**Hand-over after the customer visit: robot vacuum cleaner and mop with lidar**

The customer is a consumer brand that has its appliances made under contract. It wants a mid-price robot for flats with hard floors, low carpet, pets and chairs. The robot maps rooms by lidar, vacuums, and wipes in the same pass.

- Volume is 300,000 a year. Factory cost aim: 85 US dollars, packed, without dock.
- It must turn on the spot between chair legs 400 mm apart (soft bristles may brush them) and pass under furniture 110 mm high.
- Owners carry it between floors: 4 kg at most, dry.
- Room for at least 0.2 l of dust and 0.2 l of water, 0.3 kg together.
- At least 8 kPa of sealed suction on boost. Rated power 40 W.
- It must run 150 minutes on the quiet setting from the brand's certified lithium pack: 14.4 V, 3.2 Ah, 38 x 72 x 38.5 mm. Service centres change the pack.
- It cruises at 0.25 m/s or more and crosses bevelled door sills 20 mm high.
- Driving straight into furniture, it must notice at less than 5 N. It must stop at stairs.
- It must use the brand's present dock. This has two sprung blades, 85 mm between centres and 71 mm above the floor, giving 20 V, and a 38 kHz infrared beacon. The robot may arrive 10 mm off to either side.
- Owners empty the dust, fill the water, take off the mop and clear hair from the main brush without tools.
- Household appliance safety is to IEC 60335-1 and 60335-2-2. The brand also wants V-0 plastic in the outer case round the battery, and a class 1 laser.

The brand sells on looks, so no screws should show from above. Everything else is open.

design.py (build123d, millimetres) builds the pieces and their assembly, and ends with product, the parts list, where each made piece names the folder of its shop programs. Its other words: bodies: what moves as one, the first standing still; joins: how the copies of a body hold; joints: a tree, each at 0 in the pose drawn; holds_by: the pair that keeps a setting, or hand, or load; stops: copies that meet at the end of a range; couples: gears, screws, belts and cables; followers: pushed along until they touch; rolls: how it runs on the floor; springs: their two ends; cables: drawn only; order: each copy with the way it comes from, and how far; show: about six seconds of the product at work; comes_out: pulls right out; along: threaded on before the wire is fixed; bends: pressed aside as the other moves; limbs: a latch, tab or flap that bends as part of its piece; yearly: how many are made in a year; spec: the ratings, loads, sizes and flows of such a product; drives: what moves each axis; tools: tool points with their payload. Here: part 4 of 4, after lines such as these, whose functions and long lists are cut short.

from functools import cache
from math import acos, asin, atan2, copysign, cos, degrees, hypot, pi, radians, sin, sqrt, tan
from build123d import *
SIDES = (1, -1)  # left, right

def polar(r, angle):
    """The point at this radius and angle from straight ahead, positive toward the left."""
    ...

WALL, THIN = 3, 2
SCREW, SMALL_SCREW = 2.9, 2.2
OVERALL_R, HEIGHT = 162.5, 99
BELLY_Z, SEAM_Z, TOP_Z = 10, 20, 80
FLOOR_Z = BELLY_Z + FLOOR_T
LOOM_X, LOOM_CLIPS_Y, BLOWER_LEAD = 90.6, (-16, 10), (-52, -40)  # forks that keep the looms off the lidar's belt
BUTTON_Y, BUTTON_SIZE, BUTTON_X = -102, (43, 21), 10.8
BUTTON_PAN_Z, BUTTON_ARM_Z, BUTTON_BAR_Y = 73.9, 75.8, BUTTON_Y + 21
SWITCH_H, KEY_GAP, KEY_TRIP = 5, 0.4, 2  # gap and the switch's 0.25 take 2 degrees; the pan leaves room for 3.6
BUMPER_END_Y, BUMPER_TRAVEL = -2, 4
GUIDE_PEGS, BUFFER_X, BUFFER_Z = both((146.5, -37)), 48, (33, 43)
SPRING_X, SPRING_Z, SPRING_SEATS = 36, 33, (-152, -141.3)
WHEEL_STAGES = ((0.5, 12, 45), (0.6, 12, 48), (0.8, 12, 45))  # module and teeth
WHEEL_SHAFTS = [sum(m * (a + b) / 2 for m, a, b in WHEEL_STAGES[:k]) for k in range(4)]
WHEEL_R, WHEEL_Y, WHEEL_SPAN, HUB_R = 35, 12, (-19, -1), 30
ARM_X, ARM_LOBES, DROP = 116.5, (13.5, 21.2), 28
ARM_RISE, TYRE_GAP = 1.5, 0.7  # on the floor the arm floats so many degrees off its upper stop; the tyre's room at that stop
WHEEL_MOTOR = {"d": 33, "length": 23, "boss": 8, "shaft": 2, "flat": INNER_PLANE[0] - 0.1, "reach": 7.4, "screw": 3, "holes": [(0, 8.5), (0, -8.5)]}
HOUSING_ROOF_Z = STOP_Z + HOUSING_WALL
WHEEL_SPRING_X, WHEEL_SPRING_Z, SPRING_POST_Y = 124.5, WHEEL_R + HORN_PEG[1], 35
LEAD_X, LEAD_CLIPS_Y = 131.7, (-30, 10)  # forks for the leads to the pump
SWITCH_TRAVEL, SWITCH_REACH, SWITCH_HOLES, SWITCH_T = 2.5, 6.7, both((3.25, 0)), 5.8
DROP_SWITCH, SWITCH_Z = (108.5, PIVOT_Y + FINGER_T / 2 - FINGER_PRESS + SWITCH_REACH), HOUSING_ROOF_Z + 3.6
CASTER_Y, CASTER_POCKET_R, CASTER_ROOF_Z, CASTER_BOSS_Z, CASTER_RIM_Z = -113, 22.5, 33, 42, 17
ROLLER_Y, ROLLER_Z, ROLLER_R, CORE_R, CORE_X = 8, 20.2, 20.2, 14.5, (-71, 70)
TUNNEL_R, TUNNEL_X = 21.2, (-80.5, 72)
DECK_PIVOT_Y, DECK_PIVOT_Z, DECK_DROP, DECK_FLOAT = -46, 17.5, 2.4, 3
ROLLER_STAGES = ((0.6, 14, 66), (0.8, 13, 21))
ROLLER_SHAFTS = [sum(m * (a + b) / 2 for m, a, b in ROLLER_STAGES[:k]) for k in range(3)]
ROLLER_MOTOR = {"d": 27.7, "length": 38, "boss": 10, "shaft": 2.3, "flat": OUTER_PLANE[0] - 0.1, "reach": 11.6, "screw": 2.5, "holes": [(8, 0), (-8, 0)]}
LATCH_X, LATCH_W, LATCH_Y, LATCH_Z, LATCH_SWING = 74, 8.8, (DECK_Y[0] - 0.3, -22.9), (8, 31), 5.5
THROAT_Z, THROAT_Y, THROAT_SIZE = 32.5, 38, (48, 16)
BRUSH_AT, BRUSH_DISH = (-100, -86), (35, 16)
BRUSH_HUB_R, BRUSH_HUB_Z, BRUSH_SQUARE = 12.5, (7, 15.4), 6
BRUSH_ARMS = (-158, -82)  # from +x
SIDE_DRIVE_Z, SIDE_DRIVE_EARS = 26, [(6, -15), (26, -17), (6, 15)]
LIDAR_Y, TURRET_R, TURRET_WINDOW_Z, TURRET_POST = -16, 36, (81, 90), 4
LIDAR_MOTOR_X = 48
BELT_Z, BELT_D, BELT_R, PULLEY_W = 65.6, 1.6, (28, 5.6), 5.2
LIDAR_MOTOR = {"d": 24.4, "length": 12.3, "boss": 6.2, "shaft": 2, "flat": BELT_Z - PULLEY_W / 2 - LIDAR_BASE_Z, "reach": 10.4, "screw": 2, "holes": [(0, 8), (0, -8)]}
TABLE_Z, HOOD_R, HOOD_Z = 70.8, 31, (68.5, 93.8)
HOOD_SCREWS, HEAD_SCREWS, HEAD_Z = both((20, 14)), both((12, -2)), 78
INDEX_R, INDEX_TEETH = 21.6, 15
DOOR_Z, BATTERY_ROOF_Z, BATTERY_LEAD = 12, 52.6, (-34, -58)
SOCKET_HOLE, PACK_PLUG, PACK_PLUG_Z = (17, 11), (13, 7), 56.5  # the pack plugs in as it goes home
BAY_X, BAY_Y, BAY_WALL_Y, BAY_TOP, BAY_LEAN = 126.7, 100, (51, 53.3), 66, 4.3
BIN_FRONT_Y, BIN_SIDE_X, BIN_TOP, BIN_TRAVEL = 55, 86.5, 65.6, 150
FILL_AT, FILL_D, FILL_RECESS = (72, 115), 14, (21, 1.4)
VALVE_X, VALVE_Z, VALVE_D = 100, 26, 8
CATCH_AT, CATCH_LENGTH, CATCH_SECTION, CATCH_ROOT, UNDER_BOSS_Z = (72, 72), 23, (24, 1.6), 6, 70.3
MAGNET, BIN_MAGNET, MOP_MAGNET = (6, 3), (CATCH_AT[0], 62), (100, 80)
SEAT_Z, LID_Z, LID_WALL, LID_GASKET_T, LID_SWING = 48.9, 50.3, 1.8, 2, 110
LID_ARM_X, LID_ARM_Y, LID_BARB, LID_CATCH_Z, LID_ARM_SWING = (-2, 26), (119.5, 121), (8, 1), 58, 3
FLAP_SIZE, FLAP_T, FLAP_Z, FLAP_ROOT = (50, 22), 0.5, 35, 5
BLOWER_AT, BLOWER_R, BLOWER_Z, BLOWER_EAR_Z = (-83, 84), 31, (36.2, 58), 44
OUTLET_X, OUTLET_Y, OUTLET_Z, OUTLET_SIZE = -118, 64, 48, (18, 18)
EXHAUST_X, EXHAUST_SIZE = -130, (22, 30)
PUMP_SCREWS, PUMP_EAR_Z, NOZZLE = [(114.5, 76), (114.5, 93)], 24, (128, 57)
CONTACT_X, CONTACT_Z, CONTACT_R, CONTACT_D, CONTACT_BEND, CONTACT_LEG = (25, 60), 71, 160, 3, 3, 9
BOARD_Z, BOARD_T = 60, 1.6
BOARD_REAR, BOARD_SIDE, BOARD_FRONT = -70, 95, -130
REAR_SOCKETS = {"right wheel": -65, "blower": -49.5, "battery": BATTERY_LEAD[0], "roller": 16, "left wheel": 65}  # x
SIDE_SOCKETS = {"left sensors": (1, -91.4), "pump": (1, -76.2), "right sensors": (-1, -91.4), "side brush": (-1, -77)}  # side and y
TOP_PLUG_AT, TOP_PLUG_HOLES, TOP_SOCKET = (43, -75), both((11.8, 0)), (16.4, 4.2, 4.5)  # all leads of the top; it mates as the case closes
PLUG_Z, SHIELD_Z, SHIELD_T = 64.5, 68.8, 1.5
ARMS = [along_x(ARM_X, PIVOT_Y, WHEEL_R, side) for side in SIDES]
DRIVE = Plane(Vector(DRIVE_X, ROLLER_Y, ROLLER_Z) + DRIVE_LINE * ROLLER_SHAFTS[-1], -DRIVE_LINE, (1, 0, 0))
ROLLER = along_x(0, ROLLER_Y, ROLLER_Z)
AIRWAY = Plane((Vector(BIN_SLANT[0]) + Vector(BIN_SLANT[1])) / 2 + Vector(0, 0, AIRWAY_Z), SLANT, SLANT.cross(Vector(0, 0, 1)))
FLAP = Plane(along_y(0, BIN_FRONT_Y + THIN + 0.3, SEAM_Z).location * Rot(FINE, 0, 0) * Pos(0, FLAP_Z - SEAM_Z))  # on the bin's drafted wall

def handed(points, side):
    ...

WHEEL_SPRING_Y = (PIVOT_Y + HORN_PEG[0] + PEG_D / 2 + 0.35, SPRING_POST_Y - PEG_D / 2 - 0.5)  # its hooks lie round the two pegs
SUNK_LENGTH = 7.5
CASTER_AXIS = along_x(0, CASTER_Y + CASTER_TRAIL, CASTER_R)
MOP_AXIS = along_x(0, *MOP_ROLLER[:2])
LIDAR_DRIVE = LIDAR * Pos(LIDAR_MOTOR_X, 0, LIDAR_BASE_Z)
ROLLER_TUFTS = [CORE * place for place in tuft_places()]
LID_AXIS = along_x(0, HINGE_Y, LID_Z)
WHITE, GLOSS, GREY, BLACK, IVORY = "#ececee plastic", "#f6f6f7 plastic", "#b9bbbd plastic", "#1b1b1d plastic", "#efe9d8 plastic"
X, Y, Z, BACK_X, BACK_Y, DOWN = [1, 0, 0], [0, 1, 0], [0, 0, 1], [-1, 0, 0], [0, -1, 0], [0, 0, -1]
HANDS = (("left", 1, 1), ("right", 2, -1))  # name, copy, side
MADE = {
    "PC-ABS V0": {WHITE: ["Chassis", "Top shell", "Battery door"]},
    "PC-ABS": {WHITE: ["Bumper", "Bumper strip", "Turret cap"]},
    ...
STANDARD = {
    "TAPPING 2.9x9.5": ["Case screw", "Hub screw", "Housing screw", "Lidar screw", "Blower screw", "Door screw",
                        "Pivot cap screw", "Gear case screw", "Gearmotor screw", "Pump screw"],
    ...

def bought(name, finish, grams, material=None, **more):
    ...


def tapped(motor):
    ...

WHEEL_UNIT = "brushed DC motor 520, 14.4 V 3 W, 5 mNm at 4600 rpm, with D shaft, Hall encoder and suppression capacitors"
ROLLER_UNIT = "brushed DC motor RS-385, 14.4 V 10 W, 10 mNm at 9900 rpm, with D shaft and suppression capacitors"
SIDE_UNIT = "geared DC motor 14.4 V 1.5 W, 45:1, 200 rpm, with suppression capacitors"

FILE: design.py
LIDAR_UNIT = "brushed DC motor RF-300, 5 V 0.3 W, 1 mNm at 1500 rpm, with D shaft and suppression capacitor"
BLOWER_UNIT = "brushless DC motor with centrifugal blower, 14.4 V 35 W, 10 kPa at 45000 rpm, with driver and Hall speed encoder"
SWITCH_UNIT = "microswitch 12.8 x 6.5 x 5.8, 30 V 0.1 A, with long plunger (trips at 0.7 of 2.5) and two holes 6.5 apart"
COIL_UNIT = "rotary transformer 5 V 1 W with optical data link"
SUNK = bought("countersunk thread-forming screw 2.2 x 7.5", "zinc steel", 0.2, "steel",
              threads=[{"male": True, "d": SMALL_SCREW, "pitch": -1, "from": [0, 0, -1.2], "to": [0, 0, -SUNK_LENGTH]}])
UNITS = {
    "Wheel motor": bought(WHEEL_UNIT, "zinc steel", 52, threads=tapped(WHEEL_MOTOR)),
    "Wheel motor rotor": bought(WHEEL_UNIT, "copper", 28),
    "Roller motor": bought(ROLLER_UNIT, "zinc steel", 55, threads=tapped(ROLLER_MOTOR)),
    "Roller motor rotor": bought(ROLLER_UNIT, "copper", 30),
    "Lidar motor": bought(LIDAR_UNIT, "zinc steel", 15, threads=tapped(LIDAR_MOTOR)),
    "Lidar motor rotor": bought(LIDAR_UNIT, "copper", 7),
    "Side gearmotor": bought(SIDE_UNIT, "#4a4c50 plastic", 55),
    "Side gearmotor output": bought(SIDE_UNIT, BLACK, 3, threads=[{"male": False, "d": 3, "pitch": 0.5, "from": [0, 0, BRUSH_HUB_Z[0] + 4.1], "to": [0, 0, BRUSH_HUB_Z[0] + 12]}]),
    "Blower": bought(BLOWER_UNIT, BLACK, 105),
    "Blower impeller": bought(BLOWER_UNIT, GREY, 30),
    "Water pump": bought("diaphragm pump 5 V 1 W, 40 ml/min", GREY, 32),
    "Hose": bought("silicone hose 3 x 5", "#d9dbe0 plastic", 1.4, "silicone"),
    "Tank valve": bought("silicone cross-slit valve for an 8 hole and a 4 probe", "#d9dbe0 plastic", 0.4, "silicone"),
    "Battery": bought("lithium-ion pack, 4 x 18650, 14.4 V 3.2 Ah, with protection board, fuse and thermistor", "#d8503c plastic", 215),
    "Battery socket": bought("snap-in battery blade socket, 3 ways, 10 A", BLACK, 1.5, "PA6"),
    "Filter": bought("pleated E11 filter cassette 78 x 59 x 8 with mesh pre-filter, 225 cm2", "#f2f2ee plastic", 14, "PP"),
    "Lidar range head": bought("triangulating laser range sensor, class 1, 5 V 0.8 W", "#0c0c0e plastic", 18),
    "Lidar angle encoder": bought("slotted optical encoder switch 3.3 V 0.05 W", BLACK, 0.4),
    "Fixed coupling coil": bought(COIL_UNIT, "copper", 4),
    "Turning coupling coil": bought(COIL_UNIT, "copper", 2),
    "Lidar belt": bought("round EPDM drive belt 1.6 x 202, 60 Shore A", "black rubber", 0.5, "rubber EPDM"),  # stretched by 5 %: 0.7 N on the motor's shaft
    "Cliff sensor": bought("infrared cliff sensor 3.3 V", "#202024 plastic", 3, "PC"),
    "Bumper light barrier": bought("slotted light barrier 3.3 V", BLACK, 1.5),
    "Front infrared receiver": bought("twin infrared receiver 38 kHz, 3.3 V, upright", BLACK, 4),
    "Rear infrared receiver": bought("twin infrared receiver 38 kHz, 3.3 V, flat", BLACK, 3),
    "Wheel drop switch": bought(SWITCH_UNIT, BLACK, 0.7),
    "Switch plunger": bought(SWITCH_UNIT, "#c4161c plastic", 0.1),
    "Hall switch": bought("Hall sensor switch 3 to 5 V with open drain, on a 10 x 7 board", "green", 0.4),
    "Top socket": bought("board socket 2 x 8, 2 mm pitch, 2 A a contact", BLACK, 0.6),
    "Top plug": bought("floating blind-mate plug 2 x 8, 2 mm pitch, 2 A a contact", BLACK, 2),
    "Speaker": bought("boxed speaker 8 ohm 1 W", BLACK, 9),
    "Roller tuft": bought("nylon bristle tuft 8 long with wire anchor", "#26262a plastic", 0.06, "PA6"),
    "Lint strip": bought("self-adhesive lint-lifting velour 20 x 7", "#6f7173 fabric", 0.1, "fabric"),
    "Bristle tuft": bought("nylon bristle tuft 42 long", "#8b8d8f plastic", 0.3, "PA6"),
    "Hook and loop tape": bought("hook and loop tape 16 wide, self-adhesive hook side", GREY, 1.2, "fabric"),
    "Edge tape": bought("hook and loop tape 12 wide, die-cut, self-adhesive hook side", GREY, 1.4, "fabric"),
    "Mop stitching": bought("polyester sewing thread", "#98999b fabric", 0.1, "fabric"),
    "Mop binding": bought("polyester edge binding 4 wide", "#98999b fabric", 3, "fabric"),
    "Clamp screw": SUNK, "Duct screw": SUNK,
}
PIECES = {**{name: {"folder": name.lower().replace(" ", "_"), "material": material, "finish": finish}
             for material, finishes in MADE.items() for finish, names in finishes.items() for name in names},
          **{name: {"bought": size} for size, names in STANDARD.items() for name in names}, **UNITS}
PIECES["Bin catch"]["flexible"] = True


def each(name, *numbers):
    """Copies 1 to n of a piece, or those from the first number to the second."""
    first, last = numbers if len(numbers) == 2 else (1, numbers[0])
    return [f"{name}-{k}" for k in range(first, last + 1)]


def share(name, k, count):
    """The k-th run of so many copies."""
    return each(name, (k - 1) * count + 1, k * count)


def one(*names, k=1):
    return [f"{name}-{k}" for name in names]


def bearing(name, k=1):
    return one(f"{name} bearing outer ring", f"{name} bearing inner ring", k=k)


def put(names, way=None, travel=60, **more):
    return {"put": [names] if isinstance(names, str) else names, **({"from": list(way), "travel": travel} if way else {}), **more}


def group(name, way, travel, *steps):
    """Built aside, then put in."""
    return [{"group": name, "steps": [part for step in steps for part in (step if isinstance(step, list) else [step])]}, put(f"@{name}", way, travel)]


def hinge(name, on, at, axis, moves=None, **more):
    return {"name": name, "type": "hinge", "on": on, "moves": moves or name, "at": list(at), "axis": axis, **more}


def mesh(follows, drive, stage, between):
    return {"follows": follows, "drive": drive, "ratio": -stage[2] / stage[1], "between": between}

def wheel_module(hand, k, side):
    """Bodies, joins, joints, gear meshes and steps of one wheel."""
    arm, frame = f"{hand.title()} wheel arm-1", ARMS[k - 1]
    out, inward = [side, 0, 0], [-side, 0, 0]
    (outer, inner), (tail_outer, tail_inner) = bearing("Main", k), bearing("Tail", k)
    cover, motor, rotor, small, first, second, axle, hub, tyre, screw = one(
        "Arm cover", "Wheel motor", "Wheel motor rotor", "Wheel pinion", "First gear", "Second gear", "Axle gear", "Wheel hub", "Tyre", "Hub screw", k=k)
    pins, motor_screws, cover_screws = share("Gear pin", k, 2), share("Wheel motor screw, thread lock", k, 2), share("Cover screw", k, 4)
    bodies = {f"{hand} arm": [arm, cover, motor, outer, tail_outer, *pins, *motor_screws, *cover_screws],
              f"{hand} wheel": [axle, inner, tail_inner, hub, tyre, screw],
              f"{hand} second gear": [second], f"{hand} first gear": [first], f"{hand} rotor": [rotor, small], f"{hand} drop switch": [f"Switch plunger-{k}"]}
    joins = [[small, rotor, "press"], [outer, arm, "glue"], [tail_outer, cover, "glue"], [tyre, hub, "overmould"], *([pin, arm, "press"] for pin in pins)]
    joints = [hinge(f"{hand} suspension", "frame", frame.origin, BACK_X, f"{hand} arm", range=[-ARM_RISE, DROP], lifted=True),
              *(hinge(f"{hand} {name}", f"{hand} arm", frame.from_local_coords((x, 0, z)), X)
                for name, x, z in zip(("rotor", "first gear", "second gear", "wheel"), WHEEL_SHAFTS, (0, 7, 7, sum(WHEEL_SPAN) / 2))),
              {"name": f"{hand} drop switch", "type": "slide", "on": "frame", "moves": f"{hand} drop switch",
               "at": [side * DROP_SWITCH[0], DROP_SWITCH[1] - 3, SWITCH_Z + SWITCH_T / 2], "axis": Y, "range": [0, SWITCH_TRAVEL]}]
    couples = [mesh(f"{hand} second gear", f"{hand} wheel", WHEEL_STAGES[2], [second, axle]),
               mesh(f"{hand} first gear", f"{hand} second gear", WHEEL_STAGES[1], [first, second]),
               mesh(f"{hand} rotor", f"{hand} first gear", WHEEL_STAGES[0], [small, first])]
    steps = [*group(f"{hand} drive", Z, 90, put(arm), put([motor, rotor], inward), put(motor_screws, out, 25), put(small, out, 25), put([outer, inner], out, 25),
                    put(pins, out, 25), put(axle, out, 30), put(first, out, 25), put(second, out, 25),
                    group(f"{hand} cover", out, 25, put(cover), put([tail_outer, tail_inner], inward, 15)), put(cover_screws, out, 15),
                    group(f"{hand} wheel", inward, 40, put(hub), put(tyre, inward, 25)), put(screw, inward, 25)),  # the tyre is moulded on
             put(f"{hand.title()} wheel housing-1", Z), put(share("Housing screw", k, 3), Z),
             put(one("Wheel drop switch", "Switch plunger", k=k), Z, 30), put(share("Switch screw", k, 2), Z, 30), put(f"Wheel spring-{k}", Z, 30)]
    return {"bodies": bodies, "joins": joins, "joints": joints, "couples": couples, "steps": steps}


LEFT, RIGHT = (wheel_module(*hand) for hand in HANDS)

ORDER = [
    put("Chassis-1"),
    *group("caster", DOWN, 45, put("Caster bowl-1"), put("Caster wheel-1", DOWN, 35), put("Caster axle-1", X, 45),
           put("Caster stem-1", Z, 20), put("Caster keeper ring-1", Z, 10)),
    put(each("Cliff sensor", 4), Z), put("Battery socket-1", DOWN),
    put(one("Side gearmotor", "Side gearmotor output"), Z, 80), put(each("Gearmotor screw", 3), Z),
    *group("deck", Z, 90, put("Brush deck-1"),
           group("roller", DOWN, 50, put("Roller core-1"), put("Idle pin-1", BACK_X, 25),
                 [put(f"Roller tuft-{k}", Plane(place).z_dir, 10) for k, place in enumerate(ROLLER_TUFTS, 1)],
                 group("end cap", BACK_X, 15, put("End cap-1"), put(bearing("Idle"), X, 15))),
           group("roller drive", X, 70, put("Roller gear case-1"), put(one("Roller motor", "Roller motor rotor"), BACK_X, 30), put(each("Roller motor screw, thread lock", 2), X, 25),
                 put("Roller pinion-1", X, 20), put(bearing("Main", 3), X, 25), put("Gear pin-5", X, 25), put("Roller shaft gear-1", X, 30),
                 put("Roller cluster gear-1", X, 25), put("Roller gear cover-1", X, 20), put(each("Cover screw", 9, 11), X, 15),
                 put("Drive dog-1", BACK_X, 50), put("Hub screw-3", BACK_X, 45)),
           put(each("Gear case screw", 2), X, 35), group("bellows", Y, 20, put("Bellows-1"), put("Bellows frame-1", Y, 15))),
    put(each("Pivot cap", 2), Z), put(each("Pivot cap screw", 2), Z),
    *LEFT["steps"], *RIGHT["steps"],
    *group("intake", Z, 70, put("Intake duct-1"), put("Filter gasket-1", -AIRWAY.z_dir, 15), put("Blower gasket-1", Z, 35)),
    put(each("Duct screw", 2), DOWN, 20),
    *group("blower", Z, 60, put(one("Blower", "Blower impeller")), put("Exhaust duct-1", BACK_X, 20), put("Exhaust foam-1", BACK_X, 15)),
    put(each("Blower screw", 3), Z, 40), put("Hall switch-2", Z), put("Water pump-1", Z), put(each("Pump screw", 2), Z), put("Hose-1", Z),
    put([*each("Bumper light barrier", 2), "Front infrared receiver-1"], Z, 40), put(each("Sensor screw", 3), Z, 40),
    *group("board", Z, 30, put("Main board-1"), put("Top socket-1", Z, 10)), put("Board shield-1", Z, 25), put(each("Board screw", 4), Z, 25),
    *group("top", Z, 90, put("Top shell-1"), put(each("Charging contact", 2), Y, 30), put("Rear window-1", DOWN, 60),
           group("lidar", DOWN, 80, put("Lidar base-1"), put(one("Lidar motor", "Lidar motor rotor"), DOWN, 25), put(each("Lidar motor screw, thread lock", 2), Z, 20),
                 put("Lidar pulley-1", Z, 20), put("Fixed coupling coil-1", Z, 20),
                 group("lidar rotor", Z, 25, put("Lidar turntable-1"), put(bearing("Lidar"), DOWN, 20), put(one("Turning coupling coil", "Lidar angle encoder"), DOWN, 20),
                       put("Lidar range head-1", Z, 30), put(each("Rotor screw", 2), Z, 30), put("Lidar hood-1", Z, 40), put(each("Rotor screw", 3, 4), Z, 15)),
                 put("Lidar belt-1", in_place="wound")),  # stretched over the rims into both grooves
           put("Turret cap-1", Z, 40), put(each("Lidar screw", 4), Z, 40), put("Turret disc-1", Z, 10), put("Button-1", Z, 25),
           put(one("Front panel", "Rear panel"), Z, 40), put(each("Panel screw", 12), DOWN),
           put(one("Bin catch", "Speaker", "Rear infrared receiver", "Top plug"), DOWN), group("bay cover", DOWN, 60, put("Bay cover-1"), put("Hall switch-1", Z, 10)),
           put(each("Roof screw", 10), DOWN)),
    put(each("Case screw", 4), DOWN, 80),
    *group("bumper", BACK_Y, 170, put("Bumper-1"), put("Front window-1", Y, 40), put(each("Bumper spring", 2), Y, 20)),
    put("Bumper strip-1", DOWN, 30), put(each("Strip screw", 6), DOWN, 30),
    put("Battery pad-1", DOWN), put("Battery-1", DOWN), put("Battery door-1", DOWN, 25), put(each("Door screw", 2), DOWN, 30),
    *group("guard", DOWN, 35, put("Brush guard-1"), put("Scraper-1", DOWN, 10),
           put("Scraper clamp-1", DOWN, 10), put(each("Clamp screw", 4), DOWN, 15), put(each("Lint strip", 2), DOWN, 10)),
    *group("side brush", DOWN, 25, put("Side brush hub-1"), put("Side brush arms-1", DOWN, 15),  # moulded over hub and tufts
           [put(f"Bristle tuft-{k}", (*polar(1, angle + 90), 0), 15) for k, angle in enumerate(BRUSH_ARMS, 1)]),
    put("Side brush screw, thread lock-1", DOWN, 20),
    *group("bin", Y, BIN_TRAVEL, put("Bin base-1"), group("bin body", Z, 40, put("Bin body-1"), put("Inlet flap-1", Y, 15)),
           put("Tank valve-1", BACK_Y, 15), put(one("Fill plug", "Magnet", "Lid gasket"), Z, 25),
           group("lid", Z, 25, put("Bin lid-1"), put("Filter-1", DOWN, 15)), put("Lid pin-1", X, 40)),
    *group("mop", DOWN, 25, put("Mop plate-1"), put("Magnet-2", Z, 10), group("mop roller", DOWN, 15, put("Mop roller pin-1"), put("Mop roller-1", X, 15)),
           put([*each("Hook and loop tape", 2), "Edge tape-1"], DOWN, 10), put("Mop cloth-1", DOWN, 10), put(one("Mop binding", "Mop stitching"), DOWN, 10)),
]


def cable(d, colour, *points, aside=0):
    """A point is (x, y, z) on the frame, or (x, y, z, body). With aside, it runs so far beside the points."""
    spots = [Vector(point[:3]) for point in points]
    legs = [(b - a).normalized() for a, b in zip(spots, spots[1:])]
    ways = [legs[0], *((a + b).normalized() for a, b in zip(legs, legs[1:])), legs[-1]]
    across, through = ways[0].cross(Vector(Z if abs(ways[0].Z) < 0.9 else Y)), []
    for point, spot, way in zip(points, spots, ways):
        across = (across - way * across.dot(way)).normalized()
        through.append([point[3] if point[3:] else "frame", [round(v, 2) for v in spot + across * aside], [round(v, 3) for v in way]])
    return {"d": d, "finish": f"{colour} rubber", "through": through}


def pair(d, *points):
    """Two leads side by side."""
    return [cable(d, colour, *points, aside=side * (d / 2 + 0.1)) for colour, side in zip(("red", "black"), SIDES)]


def plug(socket, aside=0):
    """The first two points of a cable, straight out of its socket."""
    if socket == "top":
        return [(TOP_PLUG_AT[0] + aside, TOP_PLUG_AT[1] + out, UNDER_BOSS_Z - 0.8) for out in (3.5, 7.5)]
    if socket in REAR_SOCKETS:
        return [(REAR_SOCKETS[socket] + aside, BOARD_REAR + out, PLUG_Z) for out in (-8 if socket == "battery" else -2, 2)]
    side, y = SIDE_SOCKETS[socket]
    return [(side * (BOARD_SIDE + out), y + aside, PLUG_Z) for out in (-2, 1)]


def side_loom(hand, side):
    """Wheel motor with its encoder, drop switch, two cliff sensors and the bumper's light barrier."""
    wheel, sensors, arm = f"{hand} wheel", f"{hand} sensors", f"{hand} arm"
    return [*pair(1.4, *plug(wheel, -5 * side), *handed([(61, -56, 62), (66, -46, 54), (76, -43, 46), (82, -43, 45, arm), (87, -43, 45, arm)], side)),
            cable(2.4, "grey", *plug(wheel), *handed([(66, -59, 62), (70, -51, 55), (77, -47.5, 47), (82, -47, 45, arm), (87, -47, 45, arm)], side)),
            *pair(0.9, *plug(wheel, 5 * side), *handed([(72, -58, 65), (86, -53, 65), (95, -43, 66), (98.5, -37.2, 66.5), (102.1, -36.5, 66.5)], side)),
            *pair(1, *plug(sensors, 6), *handed([(112, -81, 57), (128, -73, 44), (133, -68, 35), (133.2, -67.9, 29.5)], side)),
            *pair(1, *plug(sensors, 3), *handed([(102, -92, 58), (95, -100, 51), (60, -113, 50), (30, -128, 46), (14, -139, 37), (11.3, -143, 29.5)], side)),
            *pair(1, *plug(sensors), *handed([(100, -94.5, 59.5), (93, -102, 54.5), (74, -113, 54), (67, -119, 53), (66.3, -124, 53)], side))]


def rear_lead(z):
    """Along the gap between the roller's gear case and the left wheel."""
    return (58, -54, z), (82, -44, z), (LOOM_X - 0.6, -29, z), (LOOM_X, -21, z), (LOOM_X, 15, z), (LOOM_X, 40, z)


def pump_lead(z):
    """Over the left wheel's housing, in its forks."""
    return (104, -75, PLUG_Z), (118, -70, z + 1.5), (128, -60, z), (LEAD_X, -46, z), (LEAD_X, 30, z), (129.5, 42, z), (122, 50.5, z)


# Supply: the pack gives 14.4 V (12 to 16.8) through its own protection, a 10 A fuse and a MOSFET that is the main switch: the power key
# turns it on, and the controller holds it or lets go. 1.2 A on average; 8.4 A with the blower at full speed and all other motors stalled.
# A shunt in the pack's lead shows the controller the whole draw, and it slows the blower to hold 40 W.
# The dock's 20 V come in by the two contacts, a 2 A fuse and a diode to a BQ24650, which charges by itself (0.8 A, 16.8 V, the pack's
# thermistor), also a flat pack. A step-down converter, fed by the pack or the dock, makes 5 V, 1 A for lidar, pump and speaker, and a regulator
# 3.3 V, 0.4 A; lidar and sensors are switched off in standby. There is no stop button: either key, a dropped wheel or the watchdog stops all motors.
# Wheel motors: a DRV8870 each, limited to 1 A; Hall encoders on timer inputs, drop switches on interrupt lines of their own; "left wheel", "right wheel".
# Roller motor (3 A at stall) and side gearmotor (0.5 A, behind a 0.2 A PTC): a low-side MOSFET with diode and current shunt each; "roller", "side brush".
# Blower: 14.4 V, 2.4 A, with PWM in and speed out; "blower". Pump (a low-side MOSFET) and the mop's Hall switch: "pump".
# Cliff sensors, light barriers and both eyes of the front receiver: controller inputs; "left sensors", "right sensors".
# Contacts, lidar (motor by a low-side MOSFET; 5 V and data across the coils), speaker, both eyes of the rear receiver and the bin's Hall switch: "top".
# No plug fits the socket of another kind of part. The radio's antenna is on its module, at the board's front edge.
# Each part has its two supply leads; the signal cores that run with them (sensors, blower, lidar, thermistor) are left out
ROLLER_TERMINALS = [tuple(DRIVE.from_local_coords((side * (ROLLER_MOTOR["d"] / 2 - 3), 0, -ROLLER_MOTOR["length"] - 2))) for side in SIDES]
CABLES = [
    *pair(2, *plug("battery"), (BATTERY_LEAD[0], -61, 63), (*BATTERY_LEAD, 58.5), (*BATTERY_LEAD, PACK_PLUG_Z)),
    *side_loom("left", 1), *side_loom("right", -1),
    *pair(1, *plug("left sensors", -3), (98.5, -97.5, 61), (90, -105, 57), (50, -114, 54), (14, -128, 52), (8.5, -131, 52), (8, -135, 52)),
    *pair(1.2, *plug("side brush"), (-102, -79, 59), (-97, -84, 53.5), (-90, -86, 53)),
    *pair(1.8, *plug("blower"), (*BLOWER_LEAD, PLUG_Z), (-55, 10, 64.5), (-70, 55, 64.3), (-74, 72, 64.3), (-74, 78, 64.3)),
    *pair(1.2, *plug("top", -9), (29, -62, 66), (16, -57, 59), (6, -47, 53), (1, -26, 51), (0, LIDAR_Y - 2, 54), (0, LIDAR_Y, 58), (0, LIDAR_Y, 62)),
    *pair(1, (0, LIDAR_Y, 67, "lidar"), (0, LIDAR_Y, HEAD_Z, "lidar")),
    *pair(0.8, *((0, LIDAR_Y + y, z, "lidar") for y, z in ((INDEX_R, TABLE_Z - THIN), (INDEX_R, 72), (17, 76), (8, 78.5), (3, 78.8)))),
    *(cable(1.1, colour, *plug("top", k - 6), (38 + k, -60, 64), (39 + 3 * k, -46, 51), (x - 3, -30, 45), (x, -22, 44.7), (x, LIDAR_Y - 1.2, 44.7))
      for k, colour, x in ((0, "red", LIDAR_MOTOR_X - 9.2), (2, "black", LIDAR_MOTOR_X + 9.2))),
    *(cable(1.6, colour, *plug("roller", side), (16 + side, -58, 60), (16 + side, -45, 54), (15 + side, -10, 53), (14 + side, 12, 53),
            (x - 13, y - 3, max(z, 48), "deck"), (x - 3, y, max(z, 44), "deck"), (x, y, z, "deck"))
      for colour, side, (x, y, z) in zip(("red", "black"), SIDES, ROLLER_TERMINALS)),
    *pair(1.1, *plug("pump", 2), *pump_lead(HOUSING_ROOF_Z + 1.4), (110, 55, 53), (102, 58.5, 45), (VALVE_X, 60, 39), (VALVE_X, 60, VALVE_Z + 8.5)),
    *pair(0.9, *plug("pump", -2), *pump_lead(HOUSING_ROOF_Z + 3.8), (115, 54, 54), (113, 54, 40), (113, 54.5, 24), (110, 58, 16.5), (103, 68, 15), (MOP_MAGNET[0], MOP_MAGNET[1] - 3, FLOOR_Z + 1)),
    *pair(0.9, *plug("top", 9), *rear_lead(61), (89.5, 45, 65), (87, 49, 69.4), (82, 56, 69.6), (BIN_MAGNET[0] + 4.5, BIN_MAGNET[1], BAY_TOP + 1.2 + THIN)),
    *pair(1, *plug("top", 6), *rear_lead(63.5), (97, 55, 65), (116, 52, 66), (129, 49, 65.5), (135.5, 49, 65.5)),
    *pair(1, *plug("top", 3), *rear_lead(66), (90, 52, 69.6), (86.5, 80, 69.6), (85, 97, 69.6), (74, 106, 69.6), (24, 116, 70), (11, 135, 70), (10, 143, 70)),
    cable(1.4, "red", *plug("top", 0.5), (49, -57, 68), *rear_lead(68)[1:], (91, 62, 71.5), (88, 96, 71.5), (77, 111, 71.5), (62, 130, 71), (CONTACT_X[1], 137.3, CONTACT_Z)),
    cable(1.4, "black", *plug("top", -1.5), (48, -56, 69.5), *rear_lead(70)[1:], (87, 62, 72.5), (85.5, 94, 72.5), (72, 103, 72.5), (-20, 114, 71), (-50, 124, 71), (-59, 132, 71), (-CONTACT_X[1], 137.3, CONTACT_Z)),
]

WHEEL_TORQUE = {"rated": 0.2, "peak": 0.9, "speed": 490, "brake": False}
product = {
    "name": "Robot vacuum cleaner and mop with lidar",
    "yearly": 300000,
    "pieces": PIECES,
    "bodies": {
        "frame": ["Chassis-1"], **LEFT["bodies"], **RIGHT["bodies"],
        "caster": one("Caster bowl", "Caster axle", "Caster stem", "Caster keeper ring"), "caster wheel": ["Caster wheel-1"],
        "deck": [*one("Brush deck", "Roller gear case", "Roller gear cover", "Roller motor", "Idle bearing outer ring", "End cap", "Brush guard", "Scraper", "Scraper clamp"),
                 "Main bearing outer ring-3", "Gear pin-5", *each("Cover screw", 9, 11), *each("Gear case screw", 2), *each("Roller motor screw, thread lock", 2),
                 *each("Clamp screw", 4), *each("Lint strip", 2)],
        "roller": [*one("Roller shaft gear", "Drive dog", "Roller core", "Idle pin", "Idle bearing inner ring"), "Main bearing inner ring-3", "Hub screw-3", *each("Roller tuft", len(ROLLER_TUFTS))],
        "roller gear": ["Roller cluster gear-1"], "roller rotor": one("Roller motor rotor", "Roller pinion"),
        "side brush": [*one("Side gearmotor output", "Side brush hub", "Side brush arms", "Side brush screw, thread lock"), *each("Bristle tuft", 2)],
        "lidar": [*one("Lidar turntable", "Lidar bearing outer ring", "Lidar hood", "Lidar range head", "Lidar angle encoder", "Turning coupling coil"), *each("Rotor screw", 4)],
        "lidar rotor": one("Lidar motor rotor", "Lidar pulley"),
        "blower": ["Blower impeller-1"],
        "bumper": [*one("Bumper", "Front window", "Bumper strip"), *each("Strip screw", 6), *each("Bumper spring", 2)],
        "bin": one("Bin body", "Bin base", "Inlet flap", "Lid gasket", "Lid pin", "Magnet", "Fill plug", "Tank valve"), "lid": one("Bin lid", "Filter"),
        "mop roller": ["Mop roller-1"]},
    "joins": [
        # Bearings are bonded in their moulded seats, against a shoulder; the bin's halves are welded ultrasonically.
        # Guard and battery door are not snapped at their stiff tabs: these are hooked in, and the piece is swung shut
        # Each tape is two halves that peel apart, the hooks glued to the plate and the loops sewn to the cloth
        *LEFT["joins"], *RIGHT["joins"],
        *([*one(a, b), how] for a, b, how in (
            ("Turret disc", "Turret cap", "glue"), ("Rear window", "Top shell", "glue"), ("Front window", "Bumper", "glue"),
            ("Caster axle", "Caster bowl", "press"), ("Caster stem", "Caster bowl", "press"),
            ("Roller pinion", "Roller motor rotor", "press"), ("Idle pin", "Roller core", "glue"), ("Idle bearing inner ring", "Idle pin", "press"),
            ("Idle bearing outer ring", "End cap", "press"), ("Brush guard", "Brush deck", "snap"), ("Side brush arms", "Side brush hub", "overmould"),
            ("Lidar bearing inner ring", "Lidar base", "glue"), ("Lidar bearing outer ring", "Lidar turntable", "glue"), ("Lidar pulley", "Lidar motor rotor", "press"),
            ("Fixed coupling coil", "Lidar base", "glue"), ("Turning coupling coil", "Lidar turntable", "glue"), ("Lidar angle encoder", "Lidar turntable", "glue"),
            ("Filter gasket", "Intake duct", "glue"), ("Blower gasket", "Intake duct", "glue"), ("Intake duct", "Chassis", "glue"),
            ("Exhaust duct", "Blower", "glue"), ("Exhaust foam", "Exhaust duct", "glue"),
            ("Hose", "Water pump", "press"), ("Hose", "Chassis", "press"), ("Bin body", "Bin base", "weld"), ("Fill plug", "Bin body", "snap"), ("Tank valve", "Bin body", "snap"),
            ("Filter", "Bin lid", "press"), ("Lid pin", "Bin body", "glue"), ("Lid gasket", "Bin body", "glue"), ("Inlet flap", "Bin body", "glue"), ("Magnet", "Bin body", "glue"),
            ("Bellows frame", "Bellows", "press"), ("Hall switch", "Bay cover", "glue"), ("Top socket", "Main board", "solder"),
            ("Mop plate", "Chassis", "snap"), ("Mop roller pin", "Mop plate", "snap"), ("Mop binding", "Mop cloth", "sew"),
            ("Mop stitching", "Mop cloth", "sew"), ("Edge tape", "Mop plate", "glue"), ("Edge tape", "Mop cloth", "sew"),
            ("Battery pad", "Chassis", "glue"), ("Battery socket", "Chassis", "snap"), ("Battery door", "Chassis", "snap"))),
        ["Main bearing outer ring-3", "Roller gear case-1", "glue"], ["Gear pin-5", "Roller gear case-1", "press"],
        ["Magnet-2", "Mop plate-1", "glue"], ["Hall switch-2", "Chassis-1", "glue"],
        *([copy, base, how] for name, count, base, how in (
            ("Charging contact", 2, "Top shell-1", "glue"), ("Cliff sensor", 4, "Chassis-1", "snap"), ("Lint strip", 2, "Scraper clamp-1", "glue"),
            ("Bumper spring", 2, "Bumper-1", "press"), ("Roller tuft", len(ROLLER_TUFTS), "Roller core-1", "press"), ("Bristle tuft", 2, "Side brush arms-1", "overmould"),
            ("Hook and loop tape", 2, "Mop plate-1", "glue"), ("Hook and loop tape", 2, "Mop cloth-1", "sew")) for copy in each(name, count))],
    "joints": [
        *LEFT["joints"], *RIGHT["joints"],
        hinge("caster", "frame", (0, CASTER_Y, CASTER_ROOF_Z), Z), hinge("caster wheel", "caster", CASTER_AXIS.origin, X),
        hinge("deck float", "frame", (0, DECK_PIVOT_Y, DECK_PIVOT_Z), X, "deck", range=[-DECK_DROP, DECK_FLOAT], holds_by="load", lifted=True),  # its weight rests on the floor
        hinge("roller", "deck", ROLLER.origin, X), hinge("roller gear", "deck", DRIVE.from_local_coords((ROLLER_SHAFTS[1], 0, 7)), X), hinge("roller rotor", "deck", DRIVE.origin, X),
        hinge("side brush", "frame", (*BRUSH_AT, SIDE_DRIVE_Z), Z),
        hinge("lidar", "frame", (0, LIDAR_Y, BELT_Z), Z), hinge("lidar rotor", "frame", LIDAR_DRIVE.position, Z),
        hinge("blower", "frame", (*BLOWER_AT, BLOWER_Z[1]), Z), hinge("mop roller", "frame", MOP_AXIS.origin, X),
        # On a corner the bumper gives at one guide peg only, and swings about the other
        {"name": "bumper", "type": "slide", "on": "frame", "moves": "bumper", "at": [0, GUIDE_PEGS[0][1], SEAM_Z], "axis": Y, "range": [0, BUMPER_TRAVEL]},
        {"name": "bin", "type": "slide", "on": "frame", "moves": "bin", "at": [0, BAY_Y, FLOOR_Z], "axis": Y, "range": [0, BIN_TRAVEL], "comes_out": True,
         "holds_by": one("Bin catch", "Bin body")},
        hinge("lid", "bin", LID_AXIS.origin, X, range=[0, LID_SWING], after={"bin": BIN_TRAVEL, "lid latch": LID_ARM_SWING}, holds_by=one("Bin lid", "Bin body"))],
    "stops": [
        *({"joint": f"{hand} suspension", "at": at, "between": one(f"{hand.title()} wheel arm", f"{hand.title()} wheel housing")} for hand, _, _ in HANDS for at in (-ARM_RISE, DROP)),
        {"joint": "deck float", "at": -DECK_DROP, "between": one("Brush deck", "Chassis")}, {"joint": "deck float", "at": DECK_FLOAT, "between": one("Brush deck", "Top shell")},
        {"joint": "bumper", "at": 0, "between": one("Bumper strip", "Chassis")}, {"joint": "bumper", "at": BUMPER_TRAVEL, "between": one("Bumper", "Chassis")},
        {"joint": "bin", "at": 0, "between": one("Bin base", "Chassis")},
        {"joint": "lid", "at": 0, "between": one("Bin lid", "Lid gasket")}, {"joint": "lid", "at": LID_SWING, "between": one("Bin lid", "Bin body")}],
    "couples": [
        *LEFT["couples"], *RIGHT["couples"],
        mesh("roller gear", "roller", ROLLER_STAGES[1], one("Roller cluster gear", "Roller shaft gear")),
        mesh("roller rotor", "roller gear", ROLLER_STAGES[0], one("Roller pinion", "Roller cluster gear")),
        {"follows": "lidar rotor", "drive": "lidar", "between": one("Lidar pulley", "Lidar turntable"), "belt": "Lidar belt-1"}],
    "drives": [
        *({"joint": f"{hand} wheel", "by": one("Wheel motor", "Wheel motor rotor", k=k), **WHEEL_TORQUE} for hand, k, _ in HANDS),
        {"joint": "roller", "by": one("Roller motor", "Roller motor rotor"), "rated": 0.06, "peak": 0.25, "speed": 7800, "brake": False},
        {"joint": "side brush", "by": one("Side gearmotor", "Side gearmotor output"), "rated": 0.04, "peak": 0.15, "speed": 1200, "brake": False},
        {"joint": "lidar", "by": one("Lidar motor", "Lidar motor rotor"), "rated": 0.004, "peak": 0.01, "speed": 1800, "brake": False},
        {"joint": "blower", "by": one("Blower", "Blower impeller"), "rated": 0.006, "peak": 0.012, "speed": 270000, "brake": False}],
    "springs": [
        *({"copy": f"Wheel spring-{k}", "from": [f"{hand} arm", [side * WHEEL_SPRING_X, WHEEL_SPRING_Y[0], WHEEL_SPRING_Z]],
           "to": ["frame", [side * WHEEL_SPRING_X, WHEEL_SPRING_Y[1], WHEEL_SPRING_Z]]} for hand, k, side in HANDS),
        *({"copy": f"Bumper spring-{k}", "from": ["bumper", [side * SPRING_X, SPRING_SEATS[0], SPRING_Z]],
           "to": ["frame", [side * SPRING_X, SPRING_SEATS[1], SPRING_Z]]} for _, k, side in HANDS)],
    "followers": [{"joint": f"{hand} drop switch", "between": [f"Switch plunger-{k}", f"{hand.title()} wheel arm-1"], "toward": -1} for hand, k, _ in HANDS],
    "limbs": [
        *({"name": f"{hand} key", "of": "Button-1", "at": [side * BUTTON_X, BUTTON_BAR_Y - 1.8, BUTTON_ARM_Z + 0.5], "axis": X, "range": [0, KEY_TRIP],
           "box": [[min(0, side * 25), BUTTON_Y - 12, BOARD_Z], [max(0, side * 25), BUTTON_BAR_Y - 1.8, TOP_Z + 1]]} for hand, _, side in HANDS),
        *({"name": f"{hand} guard latch", "of": "Brush guard-1", "at": [side * LATCH_X, LATCH_Y[1] + 1.5, LATCH_Z[1] - 2.5], "axis": X, "range": [0, LATCH_SWING],
           "box": [[side * LATCH_X - LATCH_W, LATCH_Y[1] - 2, LATCH_Z[0] - 0.5], [side * LATCH_X + LATCH_W, LATCH_Y[1] + 3, LATCH_Z[1] - 2.5]]} for hand, _, side in HANDS),
        {"name": "lid latch", "of": "Bin lid-1", "at": [LID_ARM_X[0], sum(LID_ARM_Y) / 2, LID_CATCH_Z], "axis": DOWN, "range": [0, LID_ARM_SWING],
         "box": [[LID_ARM_X[0], LID_ARM_Y[0] - 0.5, LID_Z - 1], [LID_ARM_X[1] + 1, LID_ARM_Y[1] + 2, BIN_TOP + 1]]},
        {"name": "inlet flap", "of": "Inlet flap-1", "at": list(FLAP.from_local_coords((0, FLAP_SIZE[1] / 2 - FLAP_ROOT, FLAP_T / 2))), "axis": X, "range": [0, 75],
         "box": [[-FLAP_SIZE[0], BIN_FRONT_Y, SEAM_Z], [FLAP_SIZE[0], BIN_FRONT_Y + 5, FLAP_Z + FLAP_SIZE[1] / 2 - FLAP_ROOT]]}],
    "bends": [one("Bellows", "Brush deck"), one("Bin catch", "Bin body"), one("Bin catch", "Magnet")],  # the catch slides over the bin's roof, in which the magnet lies flush
    "rolls": {"along": BACK_Y, "wheels": [["left wheel", "Tyre-1"], ["right wheel", "Tyre-2"], ["caster wheel", "Caster wheel-1"]]},
    "tools": [{"on": "Bin base-1", "at": [30, 110, FLOOR_Z + THIN], "payload_kg": 0.3}],  # water and dust
    "cables": CABLES,
    "order": ORDER,
    "show": [
        {"move": {"lidar": 720, "blower": 1440}, "seconds": 0.6, "steady": True},
        {"move": {"roll": 320, "lidar": 2520, "blower": 5040, "roller": 2160, "side brush": 1080}, "seconds": 2, "steady": True},
        {"move": {"roll": 324, "bumper": BUMPER_TRAVEL, "deck float": DECK_FLOAT, "lidar": 2880, "blower": 5760, "roller": 2520, "side brush": 1260}, "seconds": 0.5},
        {"move": {"roll": 200, "bumper": 0, "deck float": 0, "caster": 180, "lidar": 3780, "blower": 7560, "roller": 3600, "side brush": 1800}, "seconds": 1.2},
        {"move": {"bin": BIN_TRAVEL}, "seconds": 0.7}, {"move": {"lid latch": LID_ARM_SWING}, "seconds": 0.1}, {"move": {"lid": LID_SWING}, "seconds": 0.5},
        {"move": {"lid": 0}, "seconds": 0.4}, {"move": {"lid latch": 0}, "seconds": 0.1}, {"move": {"bin": 0}, "seconds": 0.6}],
    "spec": {"size": [2 * OVERALL_R, 2 * OVERALL_R, HEIGHT], "grams": 3300, "volts": 14.4, "watts": 40, "run_hours": 2.5, "flows": [
        {"of": "air", "in": [0, ROLLER_Y + TUNNEL_R + 3, THROAT_Z], "out": [EXHAUST_X + 3, OUTLET_Y, OUTLET_Z], "open": {"inlet flap": 75}},
        {"of": "water", "in": [FILL_AT[0], BAY_Y + 10, VALVE_Z], "out": [*NOZZLE, BELLY_Z + 2]}]},
}
